Subject: Automatic mass comparator for small weights

Hello,

We run mass calibration laboratories and equip others. Our operators still compare small weights by hand, and their body heat spoils the readings. We need a benchtop automatic mass comparator for 1 mg to 10 g that takes 36 weights at one loading and works through them unattended. We would build 20 a year.

The weights follow OIML R 111, up to class E1: bent wires, small sheets and knobbed cylinders, the largest 10 mm across and 19 mm tall. We want a display step of 0.1 µg and single readings that repeat within 1 µg at 10 g. Changing from any weight to any other should take no more than 20 s. The comparator must check its own sensitivity without an operator. If a change goes astray, nothing may strike the weighing pan.

It stands in an air-conditioned room at about 20 °C. The air is dry in winter, so static must not disturb a reading. We need the temperature and humidity close to the weights, and the air pressure.

The bench space is 900 mm wide, including a 10-inch touch terminal beside the cabinet, 1,050 mm long and 600 mm high. The bench may carry 110 kg. Operators load by hand from either long side, and the drives must stop while a door is open. We deliver by van, so one person must be able to secure the weighing mechanism without tools.

Our control box stands elsewhere. It has one stepper channel, one 24 V DC motor channel, and 24 V and inputs for sensors on a 25-way D-sub, 12 V and serial data on a 15-way D-sub, and a USB port for climate data. It also feeds the terminal with 12 V.

We have a general machine shop with sheet-metal work, printing and finishing, and regular suppliers for castings, mouldings, forgings, extrusions, springs, glass and electronics.

Regards,
Head of Mass Laboratory

# The design

**What a tenth of a microgram asks**

I allow for 10.1 g on the pan, or 0.099 N. A step of 0.1 µg is one part in 100 million of that. At this level, moving air, heat, static and tilt matter more than strength. So I keep the main motors and warm boards out of the air round the weights, and I keep the weighing cell still.

The other loads are modest: a magazine of a few kilograms to turn and lift, a hand at the doors, and jolts in the van.

**Bringing 36 weights to one pan**

A square tray of six by six would sweep about 350 mm each way at a 32 mm pitch. That is less than a wheel needs. But it wants two crossed slides beside the weights, with their friction and lubricant. A wheel needs one vertical axle, and its motor can stand above a closed deck. I choose the wheel.

Each place is a slotted insert of 31 mm in a 31.1 mm seat. On a radius of 185 mm the places lie 32.2 mm apart, which leaves 1.1 mm of metal between seats, below their chamfers. The wheel is 410 mm across and 12 mm thick.

Either the pan rises or the wheel sinks. Raising the pan would move the cell and its leads, so the wheel sinks. The pan has ten ribs, 0.5 mm wide, which pass through 1.2 mm slots in the insert with 0.35 mm on each side. The stroke is 17 mm: 4 mm of clearance under the raised wheel, 12 mm of wheel, and 1 mm by which the pan ends above the insert's rim. That last millimetre lets a wire or sheet of any width lie free.

**Landing true, or not at all**

A stepper with a 54:15 tooth belt turns the wheel. One station of 10° is 36° at the motor, or 20 full steps. As the wheel sinks, a hardened pin at 150 mm radius enters one of 36 bushes. The pin is 4.96 mm in a 5 mm bore, so by itself it allows ±0.02 mm there and ±0.025 mm at the pan. Sideways play of the axle can raise that to about 0.09 mm and the insert's seat adds 0.05 mm, still within the 0.35 mm beside each rib. The pin is a diamond: it sets the angle and is free along the radius.

Its tip stands 2 mm above the pan. Off station, the wheel lands on the pin and cannot reach the pan.

The axle is 25 mm stainless steel in two dry PTFE-lined bushes, so it needs no oil in the chamber. With 0.06 mm of play over 169 mm, the wheel can tip by about 0.07 mm at the pan. The columns have spigots in the drive plate and seats in the base, which bring the two bushes into line.

**The lift**

Wheel and axle weigh about 6 kg and the carriage with the rotation motor 2.5 kg. I take 85 N. A fixed rotation motor would save lifted weight but need a sliding spline, whose play would go into the angle. So the motor rides on the carriage, with a slack loop in its cable.

A lead screw would lift well, but it needs controlled stops at both ends. An eccentric of 8.5 mm throw gives the 17 mm in half a turn and ends on a dead centre each time, so the load asks no holding torque there. It works through a lever with two 60 mm arms. The greatest torque is 85 N × 8.5 mm = 0.72 N m at the cam, or 0.29 N m at the gear motor after the 40:16 belt. The motor is rated 3 N m. At the root of the lever's tail, 9 × 12 mm, bending is 85 × 50 / 216 = 20 MPa, which is easy for 6061-T6.

Turning asks little. With about 0.1 kg m², reaching 20°/s in half a second takes under 0.1 N m, against 3 N m rated.

**The weighing cell**

I use electromagnetic force compensation. Two parallel guides on flexures keep the load post upright. A link passes its force to a beam with arms of 20 and 65 mm, and a coil in a magnet holds the beam at null. At 12 N/A, full load adds 0.099 × 20/65 / 12 = 2.5 mA to the empty cell's 1.3 mA, so 0.1 µg is 25 pA.

The strips are spring steel, ground to 0.08 mm where they bend. The necks of the beam's pivot lie level with the link's upper neck, so a side pull has no arm. Two differential screws, of 0.5 and 0.45 mm pitch, trim the corner load. Through the slit arms they move a flexure by 0.05 × 7.5/17.5 = 0.02 mm a turn. A motor-driven lifter lowers a 10 g ring on to the pan's stem for the sensitivity check.

Six cone-point screws, set 0.1 mm clear, limit beam and post. For the van, a thumb screw pushes a spring wire into the tare weight and presses the post on its stops with about 3 × 190,000 × 1.92 × 1.15 / 43³ = 16 N.

The cell stands on three levelling screws. It swings about a rear dowel, and an eccentric moves the pan 1 mm to either side to centre its ribs in the slots.

**Still air and no charge**

The deck closes the chamber at 296 mm above the table. The two main motors, the cabinet's boards and the climate transmitter stand above it; the climate probe hangs on a column beside the wheel. Under the deck a lid hangs 28 mm above the raised wheel, and aprons overlap the lowered rim by 5 mm, 2.5 mm outside it. Lamps and mark sensors are off during a reading.

The cell's frame, beam, post and pan, the lid and the hoods are bare aluminium and earthed. The glass has a conductive coat, touched by bronze springs.

**Cabinet, terminal and making twenty**

The base is a 20 mm aluminium plate of 0.59 × 0.95 m, about 30 kg, on six feet. Sawn 20 mm profiles form the frame, with laser-cut panels in rubber edging. At 20 a year I avoid dedicated tooling. Sheet parts are laser-cut and bent, the precise seats of wheel, carriage and drive plate are each machined in one set-up, and the two terminal shells are printed in PA12 powder. Printed shells stray, so the glass has 0.5 mm of room on each side. It lies on foam tape, which takes up the nylon's growth with heat.

Bearings, belts, motors, sensors, display, glass and connectors are bought.

**Cables, assembly and service**

No cable rides on the wheel. The 25-way socket feeds a junction board on the deck. The 15-way socket feeds the converter and regulator boards, and four separate leads go down to the cell through sealed grommets. A lead of 1.5 mm takes the adjustment motor's supply from the regulator board to the door relay on the junction board and back, through a 4 mm notch in the board cover.

The cell is built aside and set on the base, then the wheel goes into its lower guide. The deck with the lift drive comes down over the axle, and carriage, rotation motor and its belt follow. Then come frame and panels, and last tray and terminal. The lift pulley is outside its bearing, so its belt slips off. A hatch at the connector end opens on a shelf for pan and shields.

**Check against the brief**

- Range and places: met for 36 places; how the lightest wires lie over the 1.2 mm slots is to be tested; if they dip in, the slots must narrow. The 19 mm weight clears the lid by 10.8 mm.
- Step of 0.1 µg and repeatability of 1 µg: to be tested. I estimate the voltage reference's noise at about 0.5 µg at full load, which limits a single reading.
- Change within 20 s: 3 s up, at most 9 s for half a turn and 3 s down make 15 s before ramps. To be tested with them.
- Own sensitivity check: met, by the 10 g ring.
- Pan not struck: met, as the pin leads the pan by 2 mm. Off station it holds the wheel clear, and in a bush it bars a turn.
- Static: cell, lid and panes are earthed, but wheel and hub are anodised, so the inserts' contact and the effect in dry air are to be tested. Without contact, the inserts' seats and the faces where wheel, hub and axle meet must stay bare.
- Climate data: met, with the probe 28 mm outside the circle of weights and air pressure from the transmitter.
- Size: met, at 800 of 900 mm over tray and door handle, 950 of 1,050 mm long and 540 of 600 mm high. Your plugs have the remaining 100 mm of length.
- Bench load: met, at an estimated 96 of 110 kg.
- Loading: met from both sides, but each notch in the lid opens on only three places, and a 10 g weight in the outer two stands 1 mm under its edge. Doors must shut before the wheel turns, so a full load takes at least six rounds with both doors. Whether six rounds suit you is open, and the notches must grow from 72 to over 75 mm to free those outer weights.
- Drives stopped by a door: met only if your box lets its step input be fed through the door relay, which cuts the steps, shorts the lift motor and breaks the supply of the small adjustment motor under the hoods. Your brief exempts no drive, and this motor is fed from the 15-way socket, so without a relay contact of its own it could run with a door open. Whether a half-lowered wheel creeps is to be tested; if so, the lift needs a brake. The stop key is on the screen; there is no separate emergency button, and a risk assessment must settle whether one is needed.
- Transport: eight turns by hand, without tools. The arm reaches in 280 mm through a gap of about 60 mm between door track and apron, so access and van shocks are to be tested. If a hand can't pass, the knob must move.
- Control box: both D-subs and USB are at one end. Please confirm 2 A a stepper phase, 1 A for the lift, 0.5 A for sensors and lamps, and 1.9 A at 12 V with the terminal.
- Twenty a year: the chosen processes suit it, but the hours for 720 inserts a year are to be worked out.

design.py (build123d, millimetres) builds the pieces and their assembly, and ends with product, the parts list, where each made piece names the folder of its shop programs. Part 1 of 5:

FILE: design.py
"""Automatic mass comparator, 1 mg to 10 g, with a magazine wheel of 36 positions."""

import math
from collections import namedtuple
from functools import cache

from build123d import *


UP, DOWN, RIGHT, LEFT, BACK, FRONT = (0, 0, 1), (0, 0, -1), (1, 0, 0), (-1, 0, 0), (0, 1, 0), (0, -1, 0)
STANDING = (Align.CENTER, Align.CENTER, Align.MIN)
HANGING = (Align.CENTER, Align.CENTER, Align.MAX)
SIDES = (-1, 1)

# ---------------------------------------------------------------- holes and turned outlines
PITCH = {1.6: 0.35, 2: 0.4, 2.5: 0.45, 3: 0.5, 4: 0.7, 5: 0.8, 6: 1, 8: 1.25, 10: 1.5}
CLEAR = {1.6: 1.8, 2: 2.4, 2.5: 2.9, 3: 3.4, 4: 4.5, 5: 5.5, 6: 6.6, 8: 9}
HEAD = {1.6: 3, 2: 3.8, 2.5: 4.5, 3: 5.5, 4: 7, 5: 8.5, 6: 10, 8: 13}  # ISO 4762
SEAT = {2: 4.2, 3: 6.5, 4: 8, 5: 10, 6: 11, 8: 15}  # counterbores for those heads
KEY = {1.6: 1.5, 2: 1.5, 2.5: 2, 3: 2.5, 4: 3, 5: 4, 6: 5, 8: 6}
SINK = 2.24  # ISO 10642 head over its thread

Holes = namedtuple("Holes", "spots along d depth through tap tap_depth sink seat seat_depth reamed fine", defaults=(True, 0, 0, 0, 0, 0, False, 0))
Turned = namedtuple("Turned", "outside inside", defaults=((),))
Keyway = namedtuple("Keyway", "shaft z width length depth")  # DIN 6885, on the +x side of a shaft along z
Bent = namedtuple("Bent", "path thickness width bend", defaults=(1,))  # path: corners (y, z) of the middle plane; bend: inner radius over thickness


def drilled(d, depth, spots, along=DOWN, through=True):
    return Holes(spots, along, d, depth, through)


def reamed(d, depth, spots, along=DOWN, through=True):
    return Holes(spots, along, d, depth, through, sink=d + (1 if d > 20 else 0.6), reamed=True)


def recessed(d, depth, spots):
    return Holes(spots, DOWN, d, depth, False, sink=d + 0.6)


def tapped(m, depth, spots, along=DOWN, through=False, fine=0):
    pitch = fine or PITCH[m]
    core = round(round((m - pitch) * 20 + 0.01) / 20, 2)
    return Holes(spots, along, core, depth if through else depth + 2 * pitch, through, m, depth, fine=fine)


def countersunk(m, depth, spots, along=DOWN):
    return Holes(spots, along, CLEAR[m], depth, sink=SINK * m)


def counterbored(m, depth, seat_depth, spots, along=DOWN):
    return Holes(spots, along, CLEAR[m], depth, seat=SEAT[m], seat_depth=seat_depth)


def polar(r, angle, x=0, y=0):
    return x + r * math.cos(math.radians(angle)), y + r * math.sin(math.radians(angle))


def ring(r, count, z, start=0, x=0, y=0):
    return [(*polar(r, start + k * 360 / count, x, y), z) for k in range(count)]


def grid(xs, ys, z):
    return [(x, y, z) for x in xs for y in ys]


def both(size, middle=0):
    return middle - size, middle + size


def level(spots, z):
    return [(p[0], p[1], z) for p in spots]


def stepped(start, *steps, edge=0.5, bore=False):
    """Points (diameter, z) of a stepped round. Each step is (diameter, up to z); edges that stand out are chamfered."""
    way, points, z0 = (-1 if bore else 1), [], start
    for k, (d, z1) in enumerate(steps):
        for z, other, inward in ((z0, k - 1, 1), (z1, k + 1, -1)):
            drop = way * (d - steps[other][0]) / 2 if 0 <= other < len(steps) else math.inf
            c = min(edge, drop) if drop > 0 and d else 0
            points += [(d - 2 * way * c, z), (d, z + inward * c)][::inward] if c else [(d, z)]
        z0 = z1
    return [p for p, q in zip(points, [None, *points]) if q is None or math.dist(p, q) > 1e-6]


def belt_centres(teeth, large, small):
    r1, r2, c = large * BELT_PITCH / math.tau, small * BELT_PITCH / math.tau, teeth * BELT_PITCH / 4
    for _ in range(20):
        a = math.asin((r1 - r2) / c)
        c = (teeth * BELT_PITCH - r1 * (math.pi + 2 * a) - r2 * (math.pi - 2 * a)) / (2 * math.cos(a))
    return c


# ---------------------------------------------------------------- bought units, from their data sheets
STEPPER_S = 56.4  # side of the square flange
STEPPER_L = 112  # body length behind the flange's face
STEPPER_P = 47.14  # pitch of the four screw holes
STEPPER_HOLE = 5.1  # screw hole: thread's diameter (NEMA 8 to 17, tapped) or through hole (23, 34)
STEPPER_DEEP = 5  # depth of the screw hole
STEPPER_PILOT = 38.1  # centring boss's diameter
STEPPER_PH = 1.6  # centring boss's height
STEPPER_D = 8  # shaft diameter
STEPPER_SL = 21  # shaft's length from the flange's face
STEPPER_FLAT = 7.5  # from the flat, or the keyway's floor, to the shaft's far side; equal to D if round
STEPPER_CUT = 8  # width of the flat or keyway
STEPPER_CL = 15  # length of the flat or keyway from the shaft's end
STEPPER_FRONT = 5  # front end cap's thickness
STEPPER_REAR = 14  # rear end cap's thickness
STEPPER_CH = 4  # chamfer of the four corners
STEPPER_HEAD = 4.8  # room cut in the corners for screw heads, radius; 0 if the holes are tapped
STEPPER_WIRE = 1.5  # lead's outer diameter
GEAR_MOTOR_D = 36  # gearbox diameter
GEAR_MOTOR_MOTOR = 35.8  # motor diameter
GEAR_MOTOR_GEAR = 39.5  # gearbox length, longer with each stage
GEAR_MOTOR_CAN = 57  # motor length behind it
GEAR_MOTOR_ENC = 14  # encoder's length behind the motor, without its plug; 0 without one
GEAR_MOTOR_SHAFT = 8  # shaft diameter
GEAR_MOTOR_FLAT = 7  # shaft thickness at the flat
GEAR_MOTOR_CUT = 15  # length of the flat
GEAR_MOTOR_E = 20  # shaft length from the front face
GEAR_MOTOR_BOSS = 22  # centring boss diameter
GEAR_MOTOR_BH = 2.5  # centring boss height
GEAR_MOTOR_PCD = 28  # bolt circle
GEAR_MOTOR_N = 4  # tapped holes
GEAR_MOTOR_MS = 3  # thread of the holes
GEAR_MOTOR_DEEP = 7  # depth of the holes
MICRO_W = 12  # width
MICRO_H = 10  # thickness over the flats
MICRO_GEARS = 9  # gearbox length
MICRO_CAN = 15  # motor length behind the gearbox
MICRO_BACK = 27  # length behind the front, terminals or encoder included
MICRO_SHAFT = 3  # shaft diameter
MICRO_FLAT = 2.5  # shaft over its flat
MICRO_SHAFT_L = 10  # shaft length from the front
MICRO_BOSS = 4  # boss round the shaft, diameter
MICRO_BOSS_H = 0.8  # boss height
MICRO_APART = 9  # the two M1.6 threads, centre to centre
MICRO_ENCODER = 0  # width of the encoder's board, 0 without
SHOULDER_D = 4  # shoulder diameter, h8
SHOULDER_L = 10  # shoulder length, +0.25 / 0
SHOULDER_M = 3  # thread, major diameter
SHOULDER_PITCH = 0.5  # thread pitch
SHOULDER_B = 7  # thread length below the shoulder, neck included
SHOULDER_NECK = 2.2  # neck diameter between thread and shoulder
SHOULDER_NECKW = 1.5  # neck length, without thread
SHOULDER_RELIEF = 1  # grinding relief under the head, where the shoulder doesn't guide
SHOULDER_HEAD = 7  # head diameter
SHOULDER_K = 3  # head height
SHOULDER_HEX = 2  # hexagon socket, across flats
SHOULDER_SOCKET = 1.5  # socket depth
LUG_HOLE = 4.3  # hole in the palm
LUG_B = 8  # palm width
LUG_T = 1.6  # palm thickness
LUG_L = 18  # length overall
LUG_TUBE = 4.2  # tube diameter
LUG_INNER = 2.6  # tube bore
LUG_BARREL = 7  # tube length for the crimp
TIE_BUNDLE = 6  # diameter of the cable that the tie is drawn round
TIE_W = 3.6  # strap width
TIE_T = 1.2  # strap thickness
TIE_HEAD_L = 6.4  # head length, along the strap
TIE_HEAD_W = 8.8  # width over all, across the head or its screw eye
TIE_HEAD_H = 4.6  # head height, outward from the bundle
TIE_HOLE = 4.4  # screw hole in the eye
TIE_EYE_T = 1.8  # thickness of the eye
TIE_UP, TIE_ASIDE = (TIE_BUNDLE + TIE_T + TIE_HEAD_L) / 2, TIE_BUNDLE / 2 + TIE_HEAD_H + TIE_HOLE  # the cable's axis from the eye
STUD_L, STUD_PLAIN, LOCK_NUT_T, LOCK_NUT_METAL = 16, 8, 7, 5.2  # KR 16 track roller and its ISO 7040 nut
WASHER = {3: (3.2, 7, 0.5), 5: (5.3, 10, 1)}  # ISO 7089
LARGE_WASHER = (4.3, 12, 1.6)  # DIN 7349
NUT_FLATS, NUT_H = 7, 3.2  # ISO 4032 M4
CLIP_GROOVE, CLIP_D, CLIP_T, CLIP_MOUTH = 4, 9, 0.7, 3.35  # DIN 6799
CONE_TIP = 0.25  # ISO 4027: the flat of the 90 degree point over the thread
STANDOFF_AF, STANDOFF_STUD, STANDOFF_NECK, TALL_STANDOFF = 5.5, 6, 0.75, 45

# ---------------------------------------------------------------- cabinet
WIDTH, LENGTH, HEIGHT = 590, 950, 540
FOOT_D, FOOT_H, FOOT_INSET, BASE_T = 36, 23, 32.5, 20
FLOOR = FOOT_H + BASE_T
CORNER_R = 0.5  # of the profile, its caps, and the base under the posts
EDGE_BREAK = 0.3  # on the cut edges of base, vents, window and service cover that a hand meets
FEET = grid(both(WIDTH / 2 - FOOT_INSET), (0, *both(LENGTH / 2 - FOOT_INSET)), FOOT_H)
PROFILE, CORE, CAP_T = 20, 5, 3
SLOT = [(3, 10), (3, 8.4), (5.5, 8.4), (5.5, 7), (3, 4.5)]  # half a 6 mm T-slot: across, out from the core
POST_X, POST_Y = (WIDTH - PROFILE) / 2, (LENGTH - PROFILE) / 2
POSTS = [(-POST_X, -POST_Y), (POST_X, -POST_Y), (POST_X, POST_Y), (-POST_X, POST_Y)]
POST_L = HEIGHT - CAP_T - FLOOR
POST_HOLES = [Holes([(0, 0, 0)], UP, CORE, 20, False, 6, 16)]
LOW_Z, SILL_Z, MID_Z, TOP_Z = FLOOR + PROFILE / 2, 120, 300, HEIGHT - PROFILE / 2
END_SPAN, SIDE_SPAN = WIDTH - 2 * PROFILE, LENGTH - 2 * PROFILE
UPPER_SPAN, LOWER_SPAN = TOP_Z - MID_Z - PROFILE, MID_Z - LOW_Z - PROFILE
SKIRT_SPAN, DOOR_SPAN = SILL_Z - LOW_Z - PROFILE, MID_Z - SILL_Z - PROFILE
UPPER_Z, LOWER_Z, SKIRT_Z, DOOR_Z = (TOP_Z + MID_Z) / 2, (MID_Z + LOW_Z) / 2, (SILL_Z + LOW_Z) / 2, (MID_Z + SILL_Z) / 2
MULLION_Y = 368  # the long sides' mullion and doors
PANE_SPAN, PANE_Y = POST_Y - MULLION_Y - PROFILE, (POST_Y + MULLION_Y) / 2
TRACK_L, TRACK_Y = POST_Y + MULLION_Y - PROFILE, (MULLION_Y - POST_Y) / 2
LOCK_INSET, ANCHOR_D, ANCHOR_WAIST, ANCHOR_DRAW, LOCK_SCREW_L = 25, 4.9, 3, 0.45, 6  # with the head tight in the post's slot, the screw can still go ANCHOR_DRAW
ANCHOR_FLANK, ANCHOR_RISE = LOCK_INSET + 5 * CONE_TIP / 2 - ANCHOR_DRAW, (ANCHOR_D - ANCHOR_WAIST) / 2  # the screw's cone bears on the groove's far flank only
ANCHOR = Turned([(9.6, -3), (10.4, -2.6), (10.4, -1.6), (ANCHOR_D, -1.6), (ANCHOR_D, ANCHOR_FLANK - 1.5 - ANCHOR_RISE), (ANCHOR_WAIST, ANCHOR_FLANK - 1.5), (ANCHOR_WAIST, ANCHOR_FLANK), (ANCHOR_D, ANCHOR_FLANK + ANCHOR_RISE), (ANCHOR_D, 31.5), (ANCHOR_D - 1, 32)])


def rail_holes(length):
    return [Holes([(PROFILE / 2, 0, z) for z in both(length / 2 - LOCK_INSET)], LEFT, 4.2, 11, False, 5, 10.3, 7.5)]


PANEL_T, PANEL_FACE, PANEL_GRIP = 3, 2, 3.4  # outer face from the profile's middle; depth in the edging
EDGING = [(-3, -4.5), (3, -4.5), (3, 0), (9.8, 0), (9.8, 1), (3, 5), (2, 5), (2, -3.5), (-1, -3.5), (-1, 3), (-3, 3)]  # outward, toward the panel
ROOF_END_EDGING, ROOF_NOTCH = END_SPAN - 2 * max(y for _, y in EDGING), PANEL_GRIP + 0.5  # the roof's strips butt and its panel is notched, so that the posts' slots stay whole for the anchors
VENT_W, VENT_PITCH, VENT_BRIDGE = 3, 16, 15
ROOF_VENT = dict(columns=20, rows=4, length=85, middle=(-6, 198))
SIDE_VENT = dict(columns=24, rows=2, length=72, middle=(204, 12))
COVER_W, COVER_H, COVER_Z, COVER_INSET = 504, 151, 202.5, 5
COVER_SCREWS = grid((0, *both(COVER_W / 2 - COVER_INSET)), both(COVER_H / 2 - COVER_INSET), PANEL_T)
COVER_HOLES = [drilled(CLEAR[3], PANEL_T, COVER_SCREWS)]
HATCH_W, HATCH_H = 476, 123  # the opening behind the service cover
SERVICE_PANEL_HOLES = [tapped(3, PANEL_T, [(x, y + COVER_Z - LOWER_Z, z) for x, y, z in COVER_SCREWS], through=True)]
WINDOW_X, WINDOW_Z, WINDOW_W, WINDOW_H, WINDOW_R = 194, 355.5, 121, 49, 5
PLATE_W, PLATE_H, PLATE_T = 146, 76, 3  # behind the panel
PLATE_SCREWS = grid(both(68), both(33), PLATE_T)
CONNECTOR_PANEL_HOLES = [drilled(CLEAR[3], PANEL_T, [(x + WINDOW_X, y + WINDOW_Z - UPPER_Z, PANEL_T) for x, y, _ in PLATE_SCREWS])]
DSUB_X, USB_AT, USB_HOLE = -31.5, (33, 1.5), 22.3
DSUB = {25: dict(y=13.5, screws=47.04, shell=38.4, rear=41.3, cut_out=42.5), 15: dict(y=-12, screws=33.32, shell=24.7, rear=27.5, cut_out=28.8)}  # DIN 41652, mounted from the front: the rear shell passes the plate
DSUB_REAR_H, DSUB_REAR_L, DSUB_CUT_OUT_H = 10.7, 4.5, 11.4
JACK_SCREWS = [(x, s["y"], PLATE_T) for s in DSUB.values() for x in both(s["screws"] / 2, DSUB_X)]
PLATE_HOLES = [tapped(3, PLATE_T, PLATE_SCREWS + JACK_SCREWS, through=True)]
GLASS_T, GLASS_H, GLASS_OFF, TRACK_FLOOR = 4, DOOR_SPAN - 4.5, 3.7, 1.5
TRACK_HALF = [(4.3, -3), (4.3, -1.7), (2.9, -1.7), (2.9, 0), (8, 0), (8, 7), (5.95, 7), (5.95, TRACK_FLOOR), (1.45, TRACK_FLOOR), (1.45, 7)]  # its foot slides into the rail's T-slot
TRACK = TRACK_HALF + [(-x, y) for x, y in TRACK_HALF[::-1]]
DOOR_L, FIXED_L = 428, 397
DOOR_TRAVEL = TRACK_L - DOOR_L
LAP_SEAL_W, LAP_SEAL_T, LAP_SEAL_L = 8, 4, DOOR_SPAN - 14  # pile strip between the tracks, where the door laps the fixed pane
LAP_SEAL_Y = TRACK_Y - TRACK_L / 2 + FIXED_L - LAP_SEAL_W / 2 - 2
HANDLE_L, HANDLE_Y, HANDLE_MITRE = 37, 330, 30
HANDLE = [(0, -8), (2, -8), (2, 5.5), (5.8, 5.5), (5.8, 8), (0, 8)]

# ---------------------------------------------------------------- terminal and tray
TERMINAL_AT = (320, -283, 0)
TERMINAL_W, TERMINAL_L, TERMINAL_H, TERMINAL_SLOPE = 249, 172, 72, 15
FACE = Plane((4, 0, TERMINAL_H), x_dir=(math.cos(math.radians(TERMINAL_SLOPE)), 0, -math.sin(math.radians(TERMINAL_SLOPE))), z_dir=(math.sin(math.radians(TERMINAL_SLOPE)), 0, math.cos(math.radians(TERMINAL_SLOPE))))
RIM_H, RIM_R, RIM_LAND, LID_T, SHELL_WALL, TOUCH_T = 14, 6, 1.5, 4, 2.5, 2
TOUCH_PLAY, FIN_PLAY = 0.5, 0.7  # a side, round the glass and between base and fins: the printed shells stray by 0.5 over their width, and are painted
TAPE_T, TAPE_INSET = 0.5, 0.5  # the glass lies on foam tape, which takes up the nylon bezel's growth with heat
SCREEN_L, SCREEN_W, SCREEN_AT, SCREEN_ROOM = 125, 220, 78.5, 3
LID_L, CHIN_Z = 150, 16.5
SHELL_SCREWS = grid((8, LID_L - 12), both(117.5), -RIM_H)
FIN, FIN_T = [(80, 40), (96, 7), (118, 7), (123, 28)], 3
TUB_X, TUB_W, TUB_Z, TUB_R, TUB_BLEND = (9.5, 158), 202, 7, 7, 2
TERMINAL_FEET = [(x, side * y) for x, y in ((22.5, 82), (148.5, 101)) for side in SIDES]
PAD_D, PAD_H, SOLE_D, FOOT_TAPER = 9.5, 1.2, 13, 14  # each foot ends in a domed pad
SIDE_PORTS = [(42.5, 19.2, 15.5, 7.5), (65, 19.2, 15.5, 7.5)]  # x, z, width, height: USB-A
REAR_PORTS = [(-58, 22.5, 17, 15), (-39, 22, 10, 12), (-24, 17.25, 13.5, 7.5), (-4, 19, 21.5, 12), (18, 20, 10, 10), (38, 19.5, 13.5, 9), (58, 19.5, 13.5, 9)]  # Ethernet, DC, USB-C and HDMI (both pass the plug's overmould), bus, two keys
REAR_SLOTS, REAR_PITCH, REAR_GROOVES, CORNER_GROOVES, GROOVE_TOP = 31, 5, (80.5, 85, 89, 93), (25, 55), 50
TERMINAL_BOARD, TERMINAL_BOARD_AT, DISPLAY_PLUG = (78, 180), (92, -7.5, 14), (31, 8)
USB_TAB = (20, 16)  # the board reaches back beside the recess
TERMINAL_HOLES, TERMINAL_POST_L = grid(both(35), (-67, 86), 0), 10
BAY_DEPTH, BAY = 40, [(-74, 0), (72, 0), (66, 32), (-70, 32)]  # the recess that takes the rear plugs
BAY_RELIEF = [(-29, TUB_Z), (29, TUB_Z), (25, 11.5), (-25, 11.5)]  # under the rear sockets
PEG_HOLE, ETHERNET_PEGS = 3.25, ((-28.55, -44.8), (-28.55, -56.2))  # the RJ45 socket's two pegs
TRAY_T, TRAY_X, TRAY_HALF, TRAY_FLAT, LIP_H, LIP_X, LIP_R = 2.5, (WIDTH / 2, 503), 136, 128, 11, (322, 497), 3
TRAY_Z = 24  # a USB plug of 16 x 8 passes under the near lip to either side port
TRAY_WINDOW_R = 1.5
TRAY_WINDOW = [(327, -103), (348, -103), (348, -125.5), (491, -125.5), (491, 125.5), (399, 125.5), (399, 103), (327, 103)]  # the terminal stands on the table in this window, which is open in front of its ports
TRAY_FLANGE_H, TRAY_FLANGE_RUN = 18.5, 6  # turned up against the base's edge
TRAY_SCREWS = grid([TRAY_X[0] + TRAY_T], (-95, 0, 95), 12.5)
TRAY_HOLES = [drilled(CLEAR[4], TRAY_T, TRAY_SCREWS, LEFT)]

# ---------------------------------------------------------------- magazine wheel
AXLE_Y, REACH, PLACES, STROKE = 175, 185, 36, 17
PAN_Y = AXLE_Y - REACH
WHEEL_D, WHEEL_T, WHEEL_Z, WHEEL_BORE = 410, 12, 208, 40
INDEX_R, MARK_R, HOME_R, MARK_L, MARK_W = 150, 110, 80, 12, 5
INSERT_D, INSERT_T, INSERT_PLAY, PAN_WAY, INSERT_SCREW_R, INSERT_SEAT = 31, 3, 0.1, 21, 12.5, 1.4
DISH_FLOOR, DISH_RIM, DISH_DEPTH = 10, 18, 1.8
PAN_RISE = 1  # of the pan over the lowered insert's rim, so that it takes a wire or sheet of any width
PAN_TOP = WHEEL_Z + WHEEL_T - STROKE + PAN_RISE
RIBS, RIB_PITCH, RIB_GAP, SLOT_R = 10, 1.7, 1.2, 8.95
RIB_X = [(k - (RIBS - 1) / 2) * RIB_PITCH for k in range(RIBS)]
INSERT_SLOTS = [(x, math.sqrt(SLOT_R**2 - x**2)) for x in RIB_X]
INSERT = Turned(stepped(0, (INSERT_D, INSERT_T)), [(0, INSERT_T - DISH_DEPTH), (DISH_FLOOR, INSERT_T - DISH_DEPTH), (DISH_RIM, INSERT_T)])
INSERT_PIN_D, INSERT_PIN_L, INSERT_PIN_OUT, INSERT_PIN_R, INSERT_PIN_AT = 2.5, 6, 1.5, 13, 30  # a dowel lets the insert down only with its slots along the pan's ribs
INSERT_HOLES = [
    counterbored(2, INSERT_T, INSERT_SEAT, ring(INSERT_SCREW_R, 3, INSERT_T)),
    tapped(2, INSERT_T, ring(INSERT_SCREW_R, 3, INSERT_T, 60), through=True),
    drilled(INSERT_PIN_D + 0.05, INSERT_PIN_OUT + 0.3, ring(INSERT_PIN_R, 1, 0, INSERT_PIN_AT), UP, False),
]
STATIONS = [k * 360 / PLACES for k in range(PLACES)]  # station 1 stands over the pan
HUB_SCREW_R, HUB_PIN_R, HUB_FLANGE = 36, 36, 14
WHEEL_SEATS = [recessed(INSERT_D + INSERT_PLAY, INSERT_T, ring(REACH, PLACES, WHEEL_T)), reamed(WHEEL_BORE, WHEEL_T, [(0, 0, WHEEL_T)])]
WHEEL_HOLES = [
    tapped(2, 5.2, [p for a in STATIONS for p in ring(INSERT_SCREW_R, 3, WHEEL_T - INSERT_T, a, *polar(REACH, a - 90))]),
    reamed(INSERT_PIN_D - 0.02, WHEEL_T - INSERT_T, [p for a in STATIONS for p in ring(INSERT_PIN_R, 1, WHEEL_T - INSERT_T, a + INSERT_PIN_AT, *polar(REACH, a - 90))]),
    reamed(7.98, WHEEL_T, ring(INDEX_R, PLACES, WHEEL_T)),
    drilled(6, WHEEL_T, [(HOME_R, 0, WHEEL_T)]),
    tapped(5, WHEEL_T, ring(HUB_SCREW_R, 4, WHEEL_T, 45), through=True),
    reamed(4.98, WHEEL_T, [(0, HUB_PIN_R, WHEEL_T)]),
]
AXLE_D, JOURNAL, HUB_LOCK_Z, HUB_TOP = 25, 24.96, 20, 26
HUB = Turned(stepped(-WHEEL_T, (WHEEL_BORE - 0.04, 0), (90, HUB_FLANGE), (50, HUB_TOP)), stepped(-WHEEL_T, (AXLE_D, HUB_TOP), edge=0.8, bore=True))
HUB_HOLES = [counterbored(5, HUB_FLANGE, 5.5, ring(HUB_SCREW_R, 4, HUB_FLANGE, 45)), reamed(5.03, HUB_FLANGE, [(0, HUB_PIN_R, HUB_FLANGE)]), tapped(6, 13, [(25, 0, HUB_LOCK_Z)], LEFT, through=True)]
RECESS, RECESS_PLAY = 3, 0.06  # pilots in the base
RECESS_Z = FLOOR - RECESS
DECK_Z, DECK_T, DRIVE_T = 296, 8, 12
DRIVE_Z = DECK_Z + DECK_T + DRIVE_T
COLUMN_D, COLUMN_L, COLUMNS = 30, DECK_Z - RECESS_Z, grid(both(165), both(165, AXLE_Y), 0)
COLUMN_SPIGOT, COLUMN_SEAT = 22, 4  # through the deck into the drive plate, which so brings the upper guide over the lower one
COLUMN_TOP = COLUMN_L + DECK_T + COLUMN_SEAT
COLUMN = Turned(stepped(0, (COLUMN_D, COLUMN_L), (COLUMN_SPIGOT - 0.04, COLUMN_TOP), edge=1))
COLUMN_HOLES = [tapped(8, 18, [(0, 0, 0)], UP), tapped(8, 20, [(0, 0, COLUMN_TOP)])]
BUSH_D, BUSH_L, BUSH_BORE, BUSH_OVER, AXLE_WAY = 28, 25, 25.02, 0.04, 26  # dry wrapped bushes, ISO 3547: oversize for an H7 seat, the bore as pressed in
AXLE_BOTTOM, AXLE_REST = -100, 0.3  # without the carriage, the axle stands on its guide's floor, with the wheel still clear of the cell
LOWER_GUIDE_D, LOWER_GUIDE_L, LOWER_GUIDE_SCREW_R, AIR_WAY = 60, 113, 20, 8
LOWER_GUIDE_FLOOR = WHEEL_Z + AXLE_BOTTOM - STROKE - AXLE_REST - RECESS_Z
LOWER_GUIDE = Turned(stepped(0, (LOWER_GUIDE_D, LOWER_GUIDE_L), edge=1), [(0, LOWER_GUIDE_FLOOR), (AXLE_WAY, LOWER_GUIDE_FLOOR), *stepped(LOWER_GUIDE_L - BUSH_L - 1, (AXLE_WAY, LOWER_GUIDE_L - BUSH_L), (BUSH_D, LOWER_GUIDE_L), bore=True)[2:]])
LOWER_GUIDE_HOLES = [tapped(6, 16, ring(LOWER_GUIDE_SCREW_R, 3, 0, 90), UP), drilled(AIR_WAY, LOWER_GUIDE_FLOOR, [(0, 0, 0)], UP)]  # the air under the axle leaves through the base
UPPER_GUIDE_L, UPPER_GUIDE_PILOT, UPPER_GUIDE_SCREW_R, UPPER_GUIDE_TOP = 24, 44, 34, 18
UPPER_GUIDE = Turned(stepped(-UPPER_GUIDE_L, (90, 0), (UPPER_GUIDE_PILOT - 0.04, UPPER_GUIDE_TOP), edge=1), stepped(-UPPER_GUIDE_L, (BUSH_D, BUSH_L - UPPER_GUIDE_L), (AXLE_WAY, UPPER_GUIDE_TOP), bore=True))
UPPER_GUIDE_HOLES = [tapped(5, 14, ring(UPPER_GUIDE_SCREW_R, 4, 0, 45))]
PEDESTAL_D, PEDESTAL_L, PIN_SCREW_R, PIN_FLANGE = 50, 120, 13, 10
PIN_PILOT, PIN_PILOT_L, PEDESTAL_DOWEL_R = 12, 4, 17
PEDESTAL = Turned(stepped(0, (PEDESTAL_D, PEDESTAL_L), edge=1), [(0, PEDESTAL_L - PIN_PILOT_L - 1), (PIN_PILOT, PEDESTAL_L - PIN_PILOT_L - 1), (PIN_PILOT, PEDESTAL_L - 0.5), (PIN_PILOT + 1, PEDESTAL_L)])
PEDESTAL_HOLES = [tapped(8, 18, [(0, 0, 0)], UP), tapped(4, 12, ring(PIN_SCREW_R, 3, PEDESTAL_L, 90)), reamed(5.03, 11, [(PEDESTAL_DOWEL_R, 0, 0)], UP, False)]
PIN_LEAD = 2  # off station, the wheel lands on the pin this far above the pan
PIN_D, PIN_L, PIN_TAPER, PIN_ROOT = 4.96, PAN_TOP + PIN_LEAD - RECESS_Z - PEDESTAL_L, 3, 29
PIN_DIAMOND = [(3.5, 0), (0, 2), (-3.5, 0), (0, -2)]  # the pin sets the wheel's angle, and is free along its radius
INDEX_PIN = Turned([*stepped(-PIN_PILOT_L, (PIN_PILOT - 0.04, 0), (38, PIN_FLANGE)), (11, PIN_FLANGE), (9, PIN_FLANGE + 1), (9, PIN_ROOT - 3), (PIN_D, PIN_ROOT), (PIN_D, PIN_L - PIN_TAPER), (PIN_D - 2, PIN_L)])
INDEX_PIN_HOLES = [counterbored(4, PIN_FLANGE, 4.5, ring(PIN_SCREW_R, 3, PIN_FLANGE, 90))]
SENSOR_L, SENSOR_TIP_Z, NUT_T = 45, WHEEL_Z - STROKE - 4, 4
MARK_T, MARK_BRACKET_Z = 4, 119
MARK_BRACKET = Bent([(-160, MARK_T / 2), (-130, MARK_T / 2), (-130, MARK_BRACKET_Z - MARK_T / 2), (-64, MARK_BRACKET_Z - MARK_T / 2)], MARK_T, 45)
MARK_BRACKET_HOLES = [drilled(8.3, MARK_T, [(0, -MARK_R, MARK_BRACKET_Z), (0, -HOME_R, MARK_BRACKET_Z)]), drilled(CLEAR[5], MARK_T, grid(both(13), [-149], MARK_T))]

# ---------------------------------------------------------------- draught cover of the magazine, about the axle
# A bare, earthed lid hangs from the deck, and two aprons reach down past the lowered wheel's rim, so a weight is read in a flat, still room with no source of heat.
# The weights are laid in through a notch at each door, a quarter turn from the pan. A capped port over the pan serves to set it and to take it off.
CANOPY_D, CANOPY_T, CANOPY_WAY, CANOPY_HANGERS = 432, 3, AXLE_D + 3, ring(150, 4, 0, 45)
CANOPY_Z = DECK_Z - TALL_STANDOFF - CANOPY_T
LOADING_W, LOADING_FROM, LOADING_CORNER, PORT_D = 72, REACH - 22, 8, 44
APRON_R, APRON_T, APRON_H, APRON_FROM = WHEEL_D / 2 + 2.5, 6, 50, 10
APRON_ARC = 180 - 2 * APRON_FROM
APRON_SCREWS = [(*polar(APRON_R + APRON_T / 2, 90 + side * angle), 0) for side in SIDES for angle in (25, 70)]
APRON_HOLES = [tapped(3, 9, APRON_SCREWS)]
CANOPY_HOLES = [drilled(CLEAR[3], CANOPY_T, [(x, side * y, CANOPY_T) for side in SIDES for x, y, _ in APRON_SCREWS]), drilled(CLEAR[3], CANOPY_T, CANOPY_HANGERS, UP)]
PORT_CAP_T, PORT_CAP_H = 3, 11
PORT_CAP = Turned(stepped(-CANOPY_T, (PORT_D - 0.6, 0), (50, PORT_CAP_T), (14, PORT_CAP_H)))

# ---------------------------------------------------------------- lift and rotation drives, heights above the drive plate
BELT_PITCH, BELT_W, BELT_LAND, BELT_TOOTH = 5, 10, 0.5, [(0.888, 1.2), (1.325, 0)]  # T5
TURN_TEETH, AXLE_TEETH, TURN_BELT = 15, 54, 64  # 3.6:1, so that a station is 20 full steps
MOTOR_TEETH, CAM_TEETH, LIFT_BELT = 16, 40, 66
TURN_CENTRES, LIFT_CENTRES = belt_centres(TURN_BELT, AXLE_TEETH, TURN_TEETH), belt_centres(LIFT_BELT, CAM_TEETH, MOTOR_TEETH)
PULLEY_FACE, PULLEY_FLANGE, SMALL_HUB, LARGE_HUB = 12, 1.5, 6, 8
SMALL_MID, LARGE_MID = (hub + PULLEY_FLANGE + PULLEY_FACE / 2 for hub in (SMALL_HUB, LARGE_HUB))
CARRIAGE_Z, CARRIAGE_T, CARRIAGE_FLOOR, RETAINER_T, RETAINER_R, SPACER_L = 36, 16, 4, 3, 26, 5
CARRIAGE_TOP = CARRIAGE_Z + CARRIAGE_T
BRACKET_HALF = 43
CARRIAGE = [(-31, -31), (31, -31), (31, -6), (62, -6), (62, 58), (BRACKET_HALF, 58), (BRACKET_HALF, 98), (-BRACKET_HALF, 98), (-BRACKET_HALF, 58), (-62, 58), (-62, -6), (-31, -6)]
GUIDE_POSTS, BRACKET_SCREWS, TENSION = grid(both(49), [45], 0), grid(both(34), [87], 0), 2
CARRIAGE_SEAT, CARRIAGE_WAY = 41.98, 36  # 6004 bearing
CARRIAGE_HOLES = [
    reamed(CARRIAGE_SEAT, CARRIAGE_T - CARRIAGE_FLOOR, [(0, 0, CARRIAGE_T)], through=False),
    drilled(CARRIAGE_WAY, CARRIAGE_FLOOR, [(0, 0, CARRIAGE_FLOOR)]),
    reamed(16, CARRIAGE_T, level(GUIDE_POSTS, CARRIAGE_T)),
    tapped(3, 8, ring(RETAINER_R, 4, CARRIAGE_T, 45)),
    tapped(4, 10, level(BRACKET_SCREWS, CARRIAGE_T)),
]
RETAINER_HOLES = [countersunk(3, RETAINER_T, ring(RETAINER_R, 4, RETAINER_T, 45))]
SPACER = Turned(stepped(0, (26, SPACER_L), edge=0.3), stepped(0, (20.1, SPACER_L), edge=0.3, bore=True))
AXLE_PULLEY_Z = CARRIAGE_TOP + SPACER_L
TURN_BELT_Z, AXLE_PULLEY_TOP = AXLE_PULLEY_Z + LARGE_MID, AXLE_PULLEY_Z + 2 * LARGE_MID - LARGE_HUB
AXLE_SHOULDER, AXLE_TOP = DRIVE_Z + CARRIAGE_Z + CARRIAGE_FLOOR - WHEEL_Z, DRIVE_Z + AXLE_PULLEY_TOP - 0.5 - WHEEL_Z  # from the wheel's underside
AXLE = Turned(stepped(AXLE_BOTTOM, (JOURNAL, -12), (32, 0), (JOURNAL, AXLE_SHOULDER), (20.01, AXLE_SHOULDER + 13), (19.98, AXLE_TOP)))
AXLE_HOLES = [tapped(8, 18, [(0, 0, AXLE_TOP)])]
AXLE_FLAT, AXLE_FLAT_L, AXLE_KEYWAY = 11.5, 10, Keyway(20, AXLE_TOP - 11, 6, 14, 3.5)
AXLE_CAP = Turned(stepped(0, (30, 4)), stepped(0, (CLEAR[8], 4), edge=0.3, bore=True))
STEPPER_Z, WEB_Y = 91, 106
MOTOR_BRACKET = Bent([(76, 2), (WEB_Y - 2, 2), (WEB_Y - 2, STEPPER_Z - CARRIAGE_TOP - 2), (35, STEPPER_Z - CARRIAGE_TOP - 2)], 4, 2 * BRACKET_HALF)
STEPPER_SCREWS = grid(both(STEPPER_P / 2), both(STEPPER_P / 2, TURN_CENTRES), STEPPER_Z - CARRIAGE_TOP)  # NEMA 23
FLAG_W, FLAG_H, FLAG_T, FLAG_Z, FLAG_SCREW = 50, 24, 3, 71, 18
FLAG_HOLES = [drilled(CLEAR[4], FLAG_T, grid(both(FLAG_SCREW), [0], FLAG_T))]
MOTOR_BRACKET_HOLES = [
    tapped(4, 4, STEPPER_SCREWS, through=True),
    drilled(4 + TENSION, 4, level(BRACKET_SCREWS, 4)),  # wide foot holes tension the belt
    drilled(9, 4, level(BRACKET_SCREWS, STEPPER_Z - CARRIAGE_TOP)),  # for those screws and their key, beside the motor
    tapped(4, 4, [(x, WEB_Y, FLAG_Z - CARRIAGE_TOP) for x in both(FLAG_SCREW)], FRONT, True),
]
MOTOR_BRACKET_WINDOW = (STEPPER_PILOT + 0.3, (0, TURN_CENTRES, STEPPER_Z - CARRIAGE_TOP))
POST_COLLAR, POST_TOP, POST_STUD = CARRIAGE_Z - STROKE, CARRIAGE_TOP + 0.5, 11
GUIDE_POST = Turned(stepped(-POST_STUD, (8, -2.5), (6.2, 0), (20, POST_COLLAR), (9.7, POST_TOP), (4.6, POST_TOP + 2), (6, POST_TOP + 10), edge=0.7))  # loose in its bush: it only keeps the carriage from turning
STOP_KNOB = Turned(stepped(0, (14, 5), (22, 10)))
STOP_KNOB_HOLES = [tapped(6, 10, [(0, 0, 10)], through=True)]
ARM, ROLLER_D, ROLLER_W, LEVER_T, FORK_X, ARM_W, TAIL_X = 60, 16, 11, 12, 44, 9, -6
LEVER_TILT = math.degrees(math.asin(STROKE / 2 / ARM))
ARM_RUN = ARM * math.cos(math.radians(LEVER_TILT))
PIVOT_Y, PIVOT_Z = AXLE_Y - ARM_RUN, CARRIAGE_Z - ROLLER_D / 2 - STROKE / 2
NOSE, WAIST = ARM + LEVER_T / 2, 10
LEVER = [(-FORK_X, -WAIST), (TAIL_X - ARM_W, -WAIST), (TAIL_X - ARM_W, -NOSE), (TAIL_X, -NOSE), (TAIL_X, -WAIST), (FORK_X, -WAIST), (FORK_X, NOSE), (FORK_X - ARM_W, NOSE), (FORK_X - ARM_W, WAIST), (ARM_W - FORK_X, WAIST), (ARM_W - FORK_X, NOSE), (-FORK_X, NOSE)]
LEVER_HOLES = [reamed(8, 18, [(FORK_X, 0, 0)], LEFT, False), reamed(8, 18, [(-FORK_X, 0, 0)], RIGHT, False), reamed(6.02, ARM_W, [(FORK_X, ARM, 0), (TAIL_X, -ARM, 0)], LEFT), reamed(6.02, ARM_W, [(-FORK_X, ARM, 0)], RIGHT)]
LEVER_BEVEL, LEVER_ROOT = 2, 6.5
PIVOT_COLLAR, PIVOT_JOURNAL = 2, 8.005  # k5
PIVOT_PIN = Turned(stepped(-15, (8.03, 0), (11, PIVOT_COLLAR), (PIVOT_JOURNAL, PIVOT_COLLAR + 8)))
BLOCK_T, BLOCK_SCREW = 12, 11
Block = namedtuple("Block", "width height axis seat seat_depth way")
CAM_D, CAM_W, THROW = 48, 10, STROKE / 2
CAM_Y, CAM_Z = PIVOT_Y - ARM_RUN, PIVOT_Z - STROKE / 2 + ROLLER_D / 2 + CAM_D / 2 + THROW
PIVOT_BLOCK, CAM_BLOCK = Block(34, 38, PIVOT_Z, 22, 7, 18), Block(38, 72, CAM_Z, 28, 8, 24)  # 608 and 6001 bearings


def block_holes(size):
    bore = [(0, size.axis, BLOCK_T)]
    return [drilled(size.way, BLOCK_T, bore), reamed(size.seat - 0.02, size.seat_depth, bore, through=False), tapped(5, 10, [(x, 0, BLOCK_T / 2) for x in both(BLOCK_SCREW)], BACK)]


PIVOT_BLOCK_X, CAM_BLOCK_X, LIFT_BELT_X = FORK_X + PIVOT_COLLAR, 26, -55.5  # the pulley is outside its bearing, so the belt slips off
CAM_SHAFT_D, CAM_JOURNAL, CAM_END = 14, 12, 9
CAM_SHAFT = Turned(stepped(LIFT_BELT_X + LARGE_HUB - LARGE_MID, (CAM_JOURNAL - 0.02, -CAM_BLOCK_X - CAM_END), (CAM_JOURNAL + 0.01, -CAM_BLOCK_X), (CAM_SHAFT_D - 0.02, CAM_BLOCK_X), (CAM_JOURNAL + 0.01, CAM_BLOCK_X + CAM_END), edge=0.3))
CAM_KEYWAYS, CAM_HUB_D, CAM_HUB_L, CAM_KEY_TOP = [Keyway(CAM_SHAFT_D, 4, 5, 16, 3), Keyway(CAM_JOURNAL, LIFT_BELT_X + 4, 4, 16, 2.5)], 28, 10, 9.3
CAM_HOLES = [reamed(CAM_SHAFT_D, CAM_W + CAM_HUB_L, [(0, 0, CAM_W + CAM_HUB_L)]), tapped(5, 8, [(0, CAM_HUB_D / 2, CAM_W + CAM_HUB_L / 2)], FRONT, True)]
LIFT_MOTOR_X, LIFT_MOTOR_Y = LIFT_BELT_X + SMALL_MID + 5, CAM_Y - LIFT_CENTRES
LIFT_BRACKET = Bent([(-2, CAM_Z + 22), (-2, 2), (36, 2)], 4, 60)
LIFT_BRACKET_SCREWS, GEARBOX_SCREWS = grid(both(23), [25], 4), [(x, -4, z) for x, z, _ in ring(GEAR_MOTOR_PCD / 2, 4, 0, 45, 0, CAM_Z)]
LIFT_BRACKET_HOLES = [drilled(CLEAR[3], 4, GEARBOX_SCREWS, BACK), drilled(6.5, 4, LIFT_BRACKET_SCREWS)]  # wide foot holes tension the belt
LIFT_BRACKET_WINDOW = (GEAR_MOTOR_BOSS + 0.3, (0, -4, CAM_Z))
SWITCH_Y, SWITCH_GAP, SWITCH_WINDOW = AXLE_Y + WEB_Y + FLAG_T + 22, 1, 0.5  # each switch sees an edge of the flag, so near the stroke's end
SWITCH_Z = (FLAG_Z - FLAG_H / 2 - STROKE + SWITCH_WINDOW, FLAG_Z + FLAG_H / 2 - SWITCH_WINDOW)
SWITCH_BRACKET = Bent([(1, 96), (1, 1), (34, 1)], 2, 64)
SWITCH_BRACKET_HOLES = [drilled(8.3, 2, [(0, 0, z) for z in SWITCH_Z], BACK), drilled(CLEAR[4], 2, grid(both(22), [22], 2))]
DRIVE_W, DRIVE_Y = 380, (-80, 365)
UPPER_GUIDE_SCREWS = ring(UPPER_GUIDE_SCREW_R, 4, DRIVE_T, 45, 0, AXLE_Y)
BLOCK_SCREWS = grid(both(PIVOT_BLOCK_X + BLOCK_T / 2), both(BLOCK_SCREW, PIVOT_Y), 0) + grid(both(CAM_BLOCK_X + BLOCK_T / 2), both(BLOCK_SCREW, CAM_Y), 0)
LIFT_FOOT_SCREWS = [(LIFT_MOTOR_X + y, LIFT_MOTOR_Y - x, DRIVE_T) for x, y, _ in LIFT_BRACKET_SCREWS]
SWITCH_FOOT_SCREWS = [(x, SWITCH_Y + y, DRIVE_T) for x, y, _ in SWITCH_BRACKET_HOLES[1].spots]
LEAF_T, LEAF_W, LEAF_FOOT, LEAF_H, LEAF_LIP, LEAF_SCREW, LEAF_PRESS = 0.3, 8, 14, 16, 14, 8, 0.6  # earthing spring: its lip is drawn LEAF_PRESS into what it touches
EARTH_SPRING = Bent([(-LEAF_FOOT, LEAF_T / 2), (0, LEAF_T / 2), (0, LEAF_H), (LEAF_LIP, LEAF_H)], LEAF_T, LEAF_W, 2)
EARTH_SPRING_HOLES = [drilled(CLEAR[3], LEAF_T, [(0, -LEAF_SCREW, LEAF_T)])]
AXLE_LEAF_Y = AXLE_Y + JOURNAL / 2 + LEAF_LIP - LEAF_PRESS
DRIVE_PLATE_HOLES = [
    drilled(CLEAR[8], DRIVE_T, level(COLUMNS, DRIVE_T)),
    drilled(CLEAR[5], DRIVE_T, UPPER_GUIDE_SCREWS),
    tapped(8, DRIVE_T, [(x, AXLE_Y + y, DRIVE_T) for x, y, _ in GUIDE_POSTS], through=True),
    tapped(5, DRIVE_T, LIFT_FOOT_SCREWS, through=True),
    tapped(4, DRIVE_T, SWITCH_FOOT_SCREWS, through=True),
    tapped(3, 8, [(0, AXLE_LEAF_Y + LEAF_SCREW, DRIVE_T)]),
    reamed(UPPER_GUIDE_PILOT, DRIVE_T, [(0, AXLE_Y, 0)], UP),
    reamed(COLUMN_SPIGOT, COLUMN_SEAT + 0.5, COLUMNS, UP, False),
    drilled(CLEAR[5], DRIVE_T, BLOCK_SCREWS, UP),
]

# ---------------------------------------------------------------- deck, boards and climate probe
DECK_GAP, GASKET_T = 2, 3  # foam all round closes the chamber against the motor bay
DECK_W, DECK_L = END_SPAN - 2 * DECK_GAP, SIDE_SPAN - 2 * DECK_GAP
RIM, RIM_WALL = 15, 2
SIDE_RIM_L, END_RIM_L = DECK_L, DECK_W - 2 * RIM - 2
SIDE_RIM_SCREWS, END_RIM_SCREWS, RIM_SCREW_INSET = (-400, 0, 400), both(200), 9
BOARD_T, BOARD_INSET, BOARD_CORNER, BOARD_HOLE, PLUG_H = 1.6, 4.5, 2, 3.2, 8
JUNCTION_BOARD, JUNCTION_AT = (120, 80), (150, -300)
JUNCTION_PLUGS = {"control": (0, -27), "stepper": (38, 27), "lift": (12, 28), "top": (-10, 28), "bottom": (-26, 28), "marks": (48, 10), "home": (48, -4), "right lamp": (32, 10), "left lamp": (32, -4), "right door": (48, -18), "left door": (32, -18), "adjustment": (-45, -13)}

REGULATOR_BOARD, REGULATOR_PLUGS = (90, 70), {"converter": (0, 26), "null": (-22, -27), "coil": (-6, -27), "thermistor": (6, -27), "motor": (18, -27), "relay": (25, 26)}
CONVERTER_BOARD, CONVERTER_PLUGS = (104, 50), {"cell": (18, -17), "regulator": (0, 18)}
JUNCTION_STANDOFF, REGULATOR_STANDOFF, CONVERTER_STANDOFF = 10, 6, 6
REGULATOR_AT, CONVERTER_AT, TRANSMITTER_AT = (-70, -288), (0, -288), (-170, -398)
TRANSMITTER_BODY, TRANSMITTER_SCREW = (78, 50, 26), 45
BOX, BOX_AT, BOX_T, BOX_RUN = (150, 172), (-40, -276), 1, 3  # a cover keeps the motor bay's air from shunt and references
BOX_H, BOX_SCREW = TALL_STANDOFF + BOX_T - 0.5, 74
BOX_HOLES = [drilled(CLEAR[3], BOX_T, grid([0], both(BOX_SCREW), 0), UP)]
CELL_CABLE_X, BOX_NOTCH_W, BOX_NOTCH_H = CONVERTER_AT[0] - CONVERTER_PLUGS["cell"][1], 9, 11
RELAY_LEAD_Y, RELAY_NOTCH = REGULATOR_AT[1] - REGULATOR_PLUGS["relay"][0], 4  # the adjustment motor's supply passes through the door relay


def board_corners(size, tab=None):
    x, y = size[0] / 2, size[1] / 2
    return [(x, -y), (x, y), (-x, y), *([(-x, tab[1] - y), (-x - tab[0], tab[1] - y), (-x - tab[0], -y)] if tab else [(-x, -y)])]


def board_holes(size, x=0, y=0, z=0):
    return grid(both(size[0] / 2 - BOARD_INSET, x), both(size[1] / 2 - BOARD_INSET, y), z)


def rim_holes(spots):
    return [drilled(CLEAR[4], RIM_WALL, [(x, RIM_SCREW_INSET, RIM_WALL) for x in spots])]


LAMP_X, LAMP_L, LAMP_T = 235, 300, 6
LAMP_SCREWS = grid(both(LAMP_X), both(LAMP_L / 2 - 8, AXLE_Y), 0)
RIM_SCREWS = grid(both(DECK_W / 2 - RIM_SCREW_INSET), SIDE_RIM_SCREWS, DECK_T) + grid(END_RIM_SCREWS, both(DECK_L / 2 - RIM_SCREW_INSET), DECK_T)
GROMMET_D, GROMMET_BORE, GROMMETS = 20, 16, [(235, -400), (235, -100), (0, -213)]
PROBE_WAYS = {"probe": (3, (0, 3.5)), "earth": (2.5, (0, -3.5))}  # diameter and place of each cable in the grommets' seals
CELL_WAYS = {name: (d, (3 * k - 4.5, 0)) for k, (name, d) in enumerate((("null", 1.5), ("coil", 1), ("thermistor", 1), ("motor", 1.5)))}
SENSOR_WAYS = {name: (3, polar(4.6, 60 * k)) for k, name in enumerate(("right lamp", "right door", "left door", "left lamp", "marks", "home"))}
EARTH_AT, BASE_EARTH_AT = (60, -400, DECK_T), (195, GROMMETS[0][1] + PROBE_WAYS["earth"][1][1], BASE_T)  # on masked, bare spots
GLASS_FACES = [(POST_X - GLASS_OFF - GLASS_T / 2, -200), (POST_X + GLASS_OFF - GLASS_T / 2, -46), (POST_X + PANEL_FACE - PANEL_T, PANE_Y)]  # where the fixed pane, the door, open or shut, and the small pane are earthed
GLASS_LEAVES = [(side * (x + LEAF_PRESS - LEAF_LIP), y) for side in SIDES for x, y in GLASS_FACES]
DOOR_SWITCH_L, DOOR_SWITCH_TIP, DOOR_SWITCH_Y, DOOR_SWITCH_DROP, DOOR_BRACKET_X = 30, END_SPAN / 2 - 1, MULLION_Y - PROFILE / 2 - 6, 20, 260
DOOR_MAGNET_D, DOOR_MAGNET_T = 6, 3
DOOR_BRACKET = Bent([(-18, 1), (-1, 1), (-1, DOOR_SWITCH_DROP + 10)], 2, 24)
DOOR_BRACKET_HOLES = [drilled(8.3, 2, [(0, 0, DOOR_SWITCH_DROP)], FRONT), drilled(CLEAR[3], 2, grid(both(7), [-12], 2))]
DOOR_BRACKET_SCREWS = [(side * (DOOR_BRACKET_X + y), DOOR_SWITCH_Y + x, 0) for side in SIDES for x, y, _ in DOOR_BRACKET_HOLES[1].spots]
LEAF_SCREWS = [(x - math.copysign(LEAF_SCREW, x), y, 0) for x, y in GLASS_LEAVES]
LOOM_X = 207
DECK_TIES = [(LOOM_X, -60), (LOOM_X, 100), (CELL_CABLE_X, -380)]
BOARD_SCREWS = board_holes(JUNCTION_BOARD, *JUNCTION_AT) + board_holes(REGULATOR_BOARD[::-1], *REGULATOR_AT) + board_holes(CONVERTER_BOARD[::-1], *CONVERTER_AT)
BOX_SCREWS, TRANSMITTER_SCREWS = grid(BOX_AT[:1], both(BOX_SCREW, BOX_AT[1]), 0), grid(both(TRANSMITTER_SCREW, TRANSMITTER_AT[0]), TRANSMITTER_AT[1:], 0)
CANOPY_SCREWS = [(x, AXLE_Y + y, 0) for x, y, _ in CANOPY_HANGERS]
KEY_WAY = 11  # through the deck, for the bearing blocks' screws and their key
DECK_HOLES = [
    drilled(COLUMN_SPIGOT + 1, DECK_T, level(COLUMNS, DECK_T)),
    drilled(CLEAR[5], DECK_T, level(UPPER_GUIDE_SCREWS, DECK_T)),
    drilled(KEY_WAY, DECK_T, level(BLOCK_SCREWS, DECK_T)),
    tapped(4, DECK_T, [*RIM_SCREWS, EARTH_AT, *[(x + TIE_ASIDE, y, DECK_T) for x, y in DECK_TIES]], through=True),
    tapped(3, DECK_T, level(BOARD_SCREWS + BOX_SCREWS + TRANSMITTER_SCREWS + CANOPY_SCREWS + LAMP_SCREWS + DOOR_BRACKET_SCREWS + LEAF_SCREWS, DECK_T), through=True),
]
LEVEL_D, LEVEL_H, LEVEL_AT = 20, 9, (240, 200)
SHELF_W, SHELF_L, SHELF_T, SHELF_Y, SHELF_POST, SHELF_POST_L = 170, 120, 4, -370, 14, 107  # behind the hatch: a clean place for pan, shield and masking plate during service
SHELF_POSTS = grid(both(68), both(40), SHELF_T)
SHELF_HOLES = [drilled(CLEAR[5], SHELF_T, SHELF_POSTS)]
SHELF_POST_HOLES = [tapped(5, 14, [(0, 0, 0)], UP), tapped(5, 14, [(0, 0, SHELF_POST_L)])]
COLLAR_D, COLLAR_T, COLLAR_Z, PROBE_D, PROBE_OFF, EAR_D = 46, 12, 135, 12, 30, 24
COLLAR_BORE = COLUMN_D + 0.2
COLLAR_HOLES = [drilled(PROBE_D + 0.2, COLLAR_T, [(0, -PROBE_OFF, COLLAR_T)]), tapped(5, 8.5, [(-COLLAR_D / 2, 0, COLLAR_T / 2)], RIGHT, True), tapped(4, 6.5, [(-EAR_D / 2, -PROBE_OFF, COLLAR_T / 2)], RIGHT, True)]

# ---------------------------------------------------------------- weighing cell, about the pan's axis on the sub-plate's top
SUB_W, SUB_Y, SUB_T, ADJUSTER_FOOT = 116, (-266, 116), 12, 8
CELL_Z = FLOOR + ADJUSTER_FOOT + SUB_T
ADJUSTERS = [(0, 102), (-40, -253), (40, -253)]
ADJUSTER_M, ADJUSTER_PITCH, ADJUSTER_BORE, ADJUSTER_L = 12, 1, 7.2, ADJUSTER_FOOT + SUB_T + 3
ADJUSTER = Turned(stepped(0, (20, ADJUSTER_FOOT - 2), (10.4, ADJUSTER_FOOT + 1), (ADJUSTER_M, ADJUSTER_L), edge=0.6), [(ADJUSTER_BORE, 0), (ADJUSTER_BORE, ADJUSTER_L)])  # sets height and level, and floats round its M4 screw
ADJUSTER_FLATS = 17

# The sub-plate swings about a dowel at its rear. An eccentric in a slot at its front moves the pan 1 mm to either side,
# until the ribs stand in the middle of a pinned insert's slots; its own screw and those of the adjusters then lock it.
CELL_DOWEL_D, CELL_DOWEL_L, CELL_DOWEL_IN, CELL_DOWEL_AT = 6, 28, 10, (0, -255)
SETTER_AT, SETTER_D, SETTER_THROW, SETTER_L, SETTER_FLATS, SETTER_FLAT_L = (30, ADJUSTERS[0][1]), 14, 1.5, 29, 12, 6
SETTER_SLOT = 2 * SETTER_THROW + 1
SETTER = Turned(stepped(0, (SETTER_D - 0.04, SETTER_L)))
SETTER_HOLES = [drilled(5.1, SETTER_L, [(0, -SETTER_THROW, SETTER_L)])]
CELL_EARTH_AT, CELL_EARTH_STUD = (40, -200, 0), (120, PAN_Y - 200, BASE_T)  # sub-plate, frame, walls, hoods, masking plate and shield are all bare, and drain through this lead
FRAME_HALF, ROOM_HALF, FRAME_Y, PAD_Y, TAIL_SLOT, FRAME_CORNER = 32, 24, (-132, -10), -118, 13, 6.5
LOW_PLANE, TUNNEL_Z, ROOM_Z, WALL_Z, HIGH_PLANE = 13, 19, 27, 64, 79
BEAM_Z, BEAM_T, BEAM_HALF, NOSE_HALF, CROSS_HALF, CROSS_W = 50, 10, 3, 4.5, 23, 16
TAIL_FLOOR, BEAM_MID = BEAM_Z - 2, BEAM_Z + BEAM_T / 2
LINK_Y, COIL_Y, STOP_Y, VANE_Y = 10, -75, -105, -143
STRIP_T, STRIP_W, STRIP_WAIST, STRIP_END, HINGE_GAP, FLEXURE_SPAN, LINK_SPAN = 0.3, 9, 3, 3.5, 4, 14, 38
NECK_T, NECK_L = 0.08, 3  # each waist is ground thin
CLAMP_T, CLAMP_PITCH, CLAMP_HOLE, CLAMP_TAP = 1, 4.5, 2.2, 4.5  # each end of a strip lies under a plate with two M2 screws, so that no torque reaches its neck
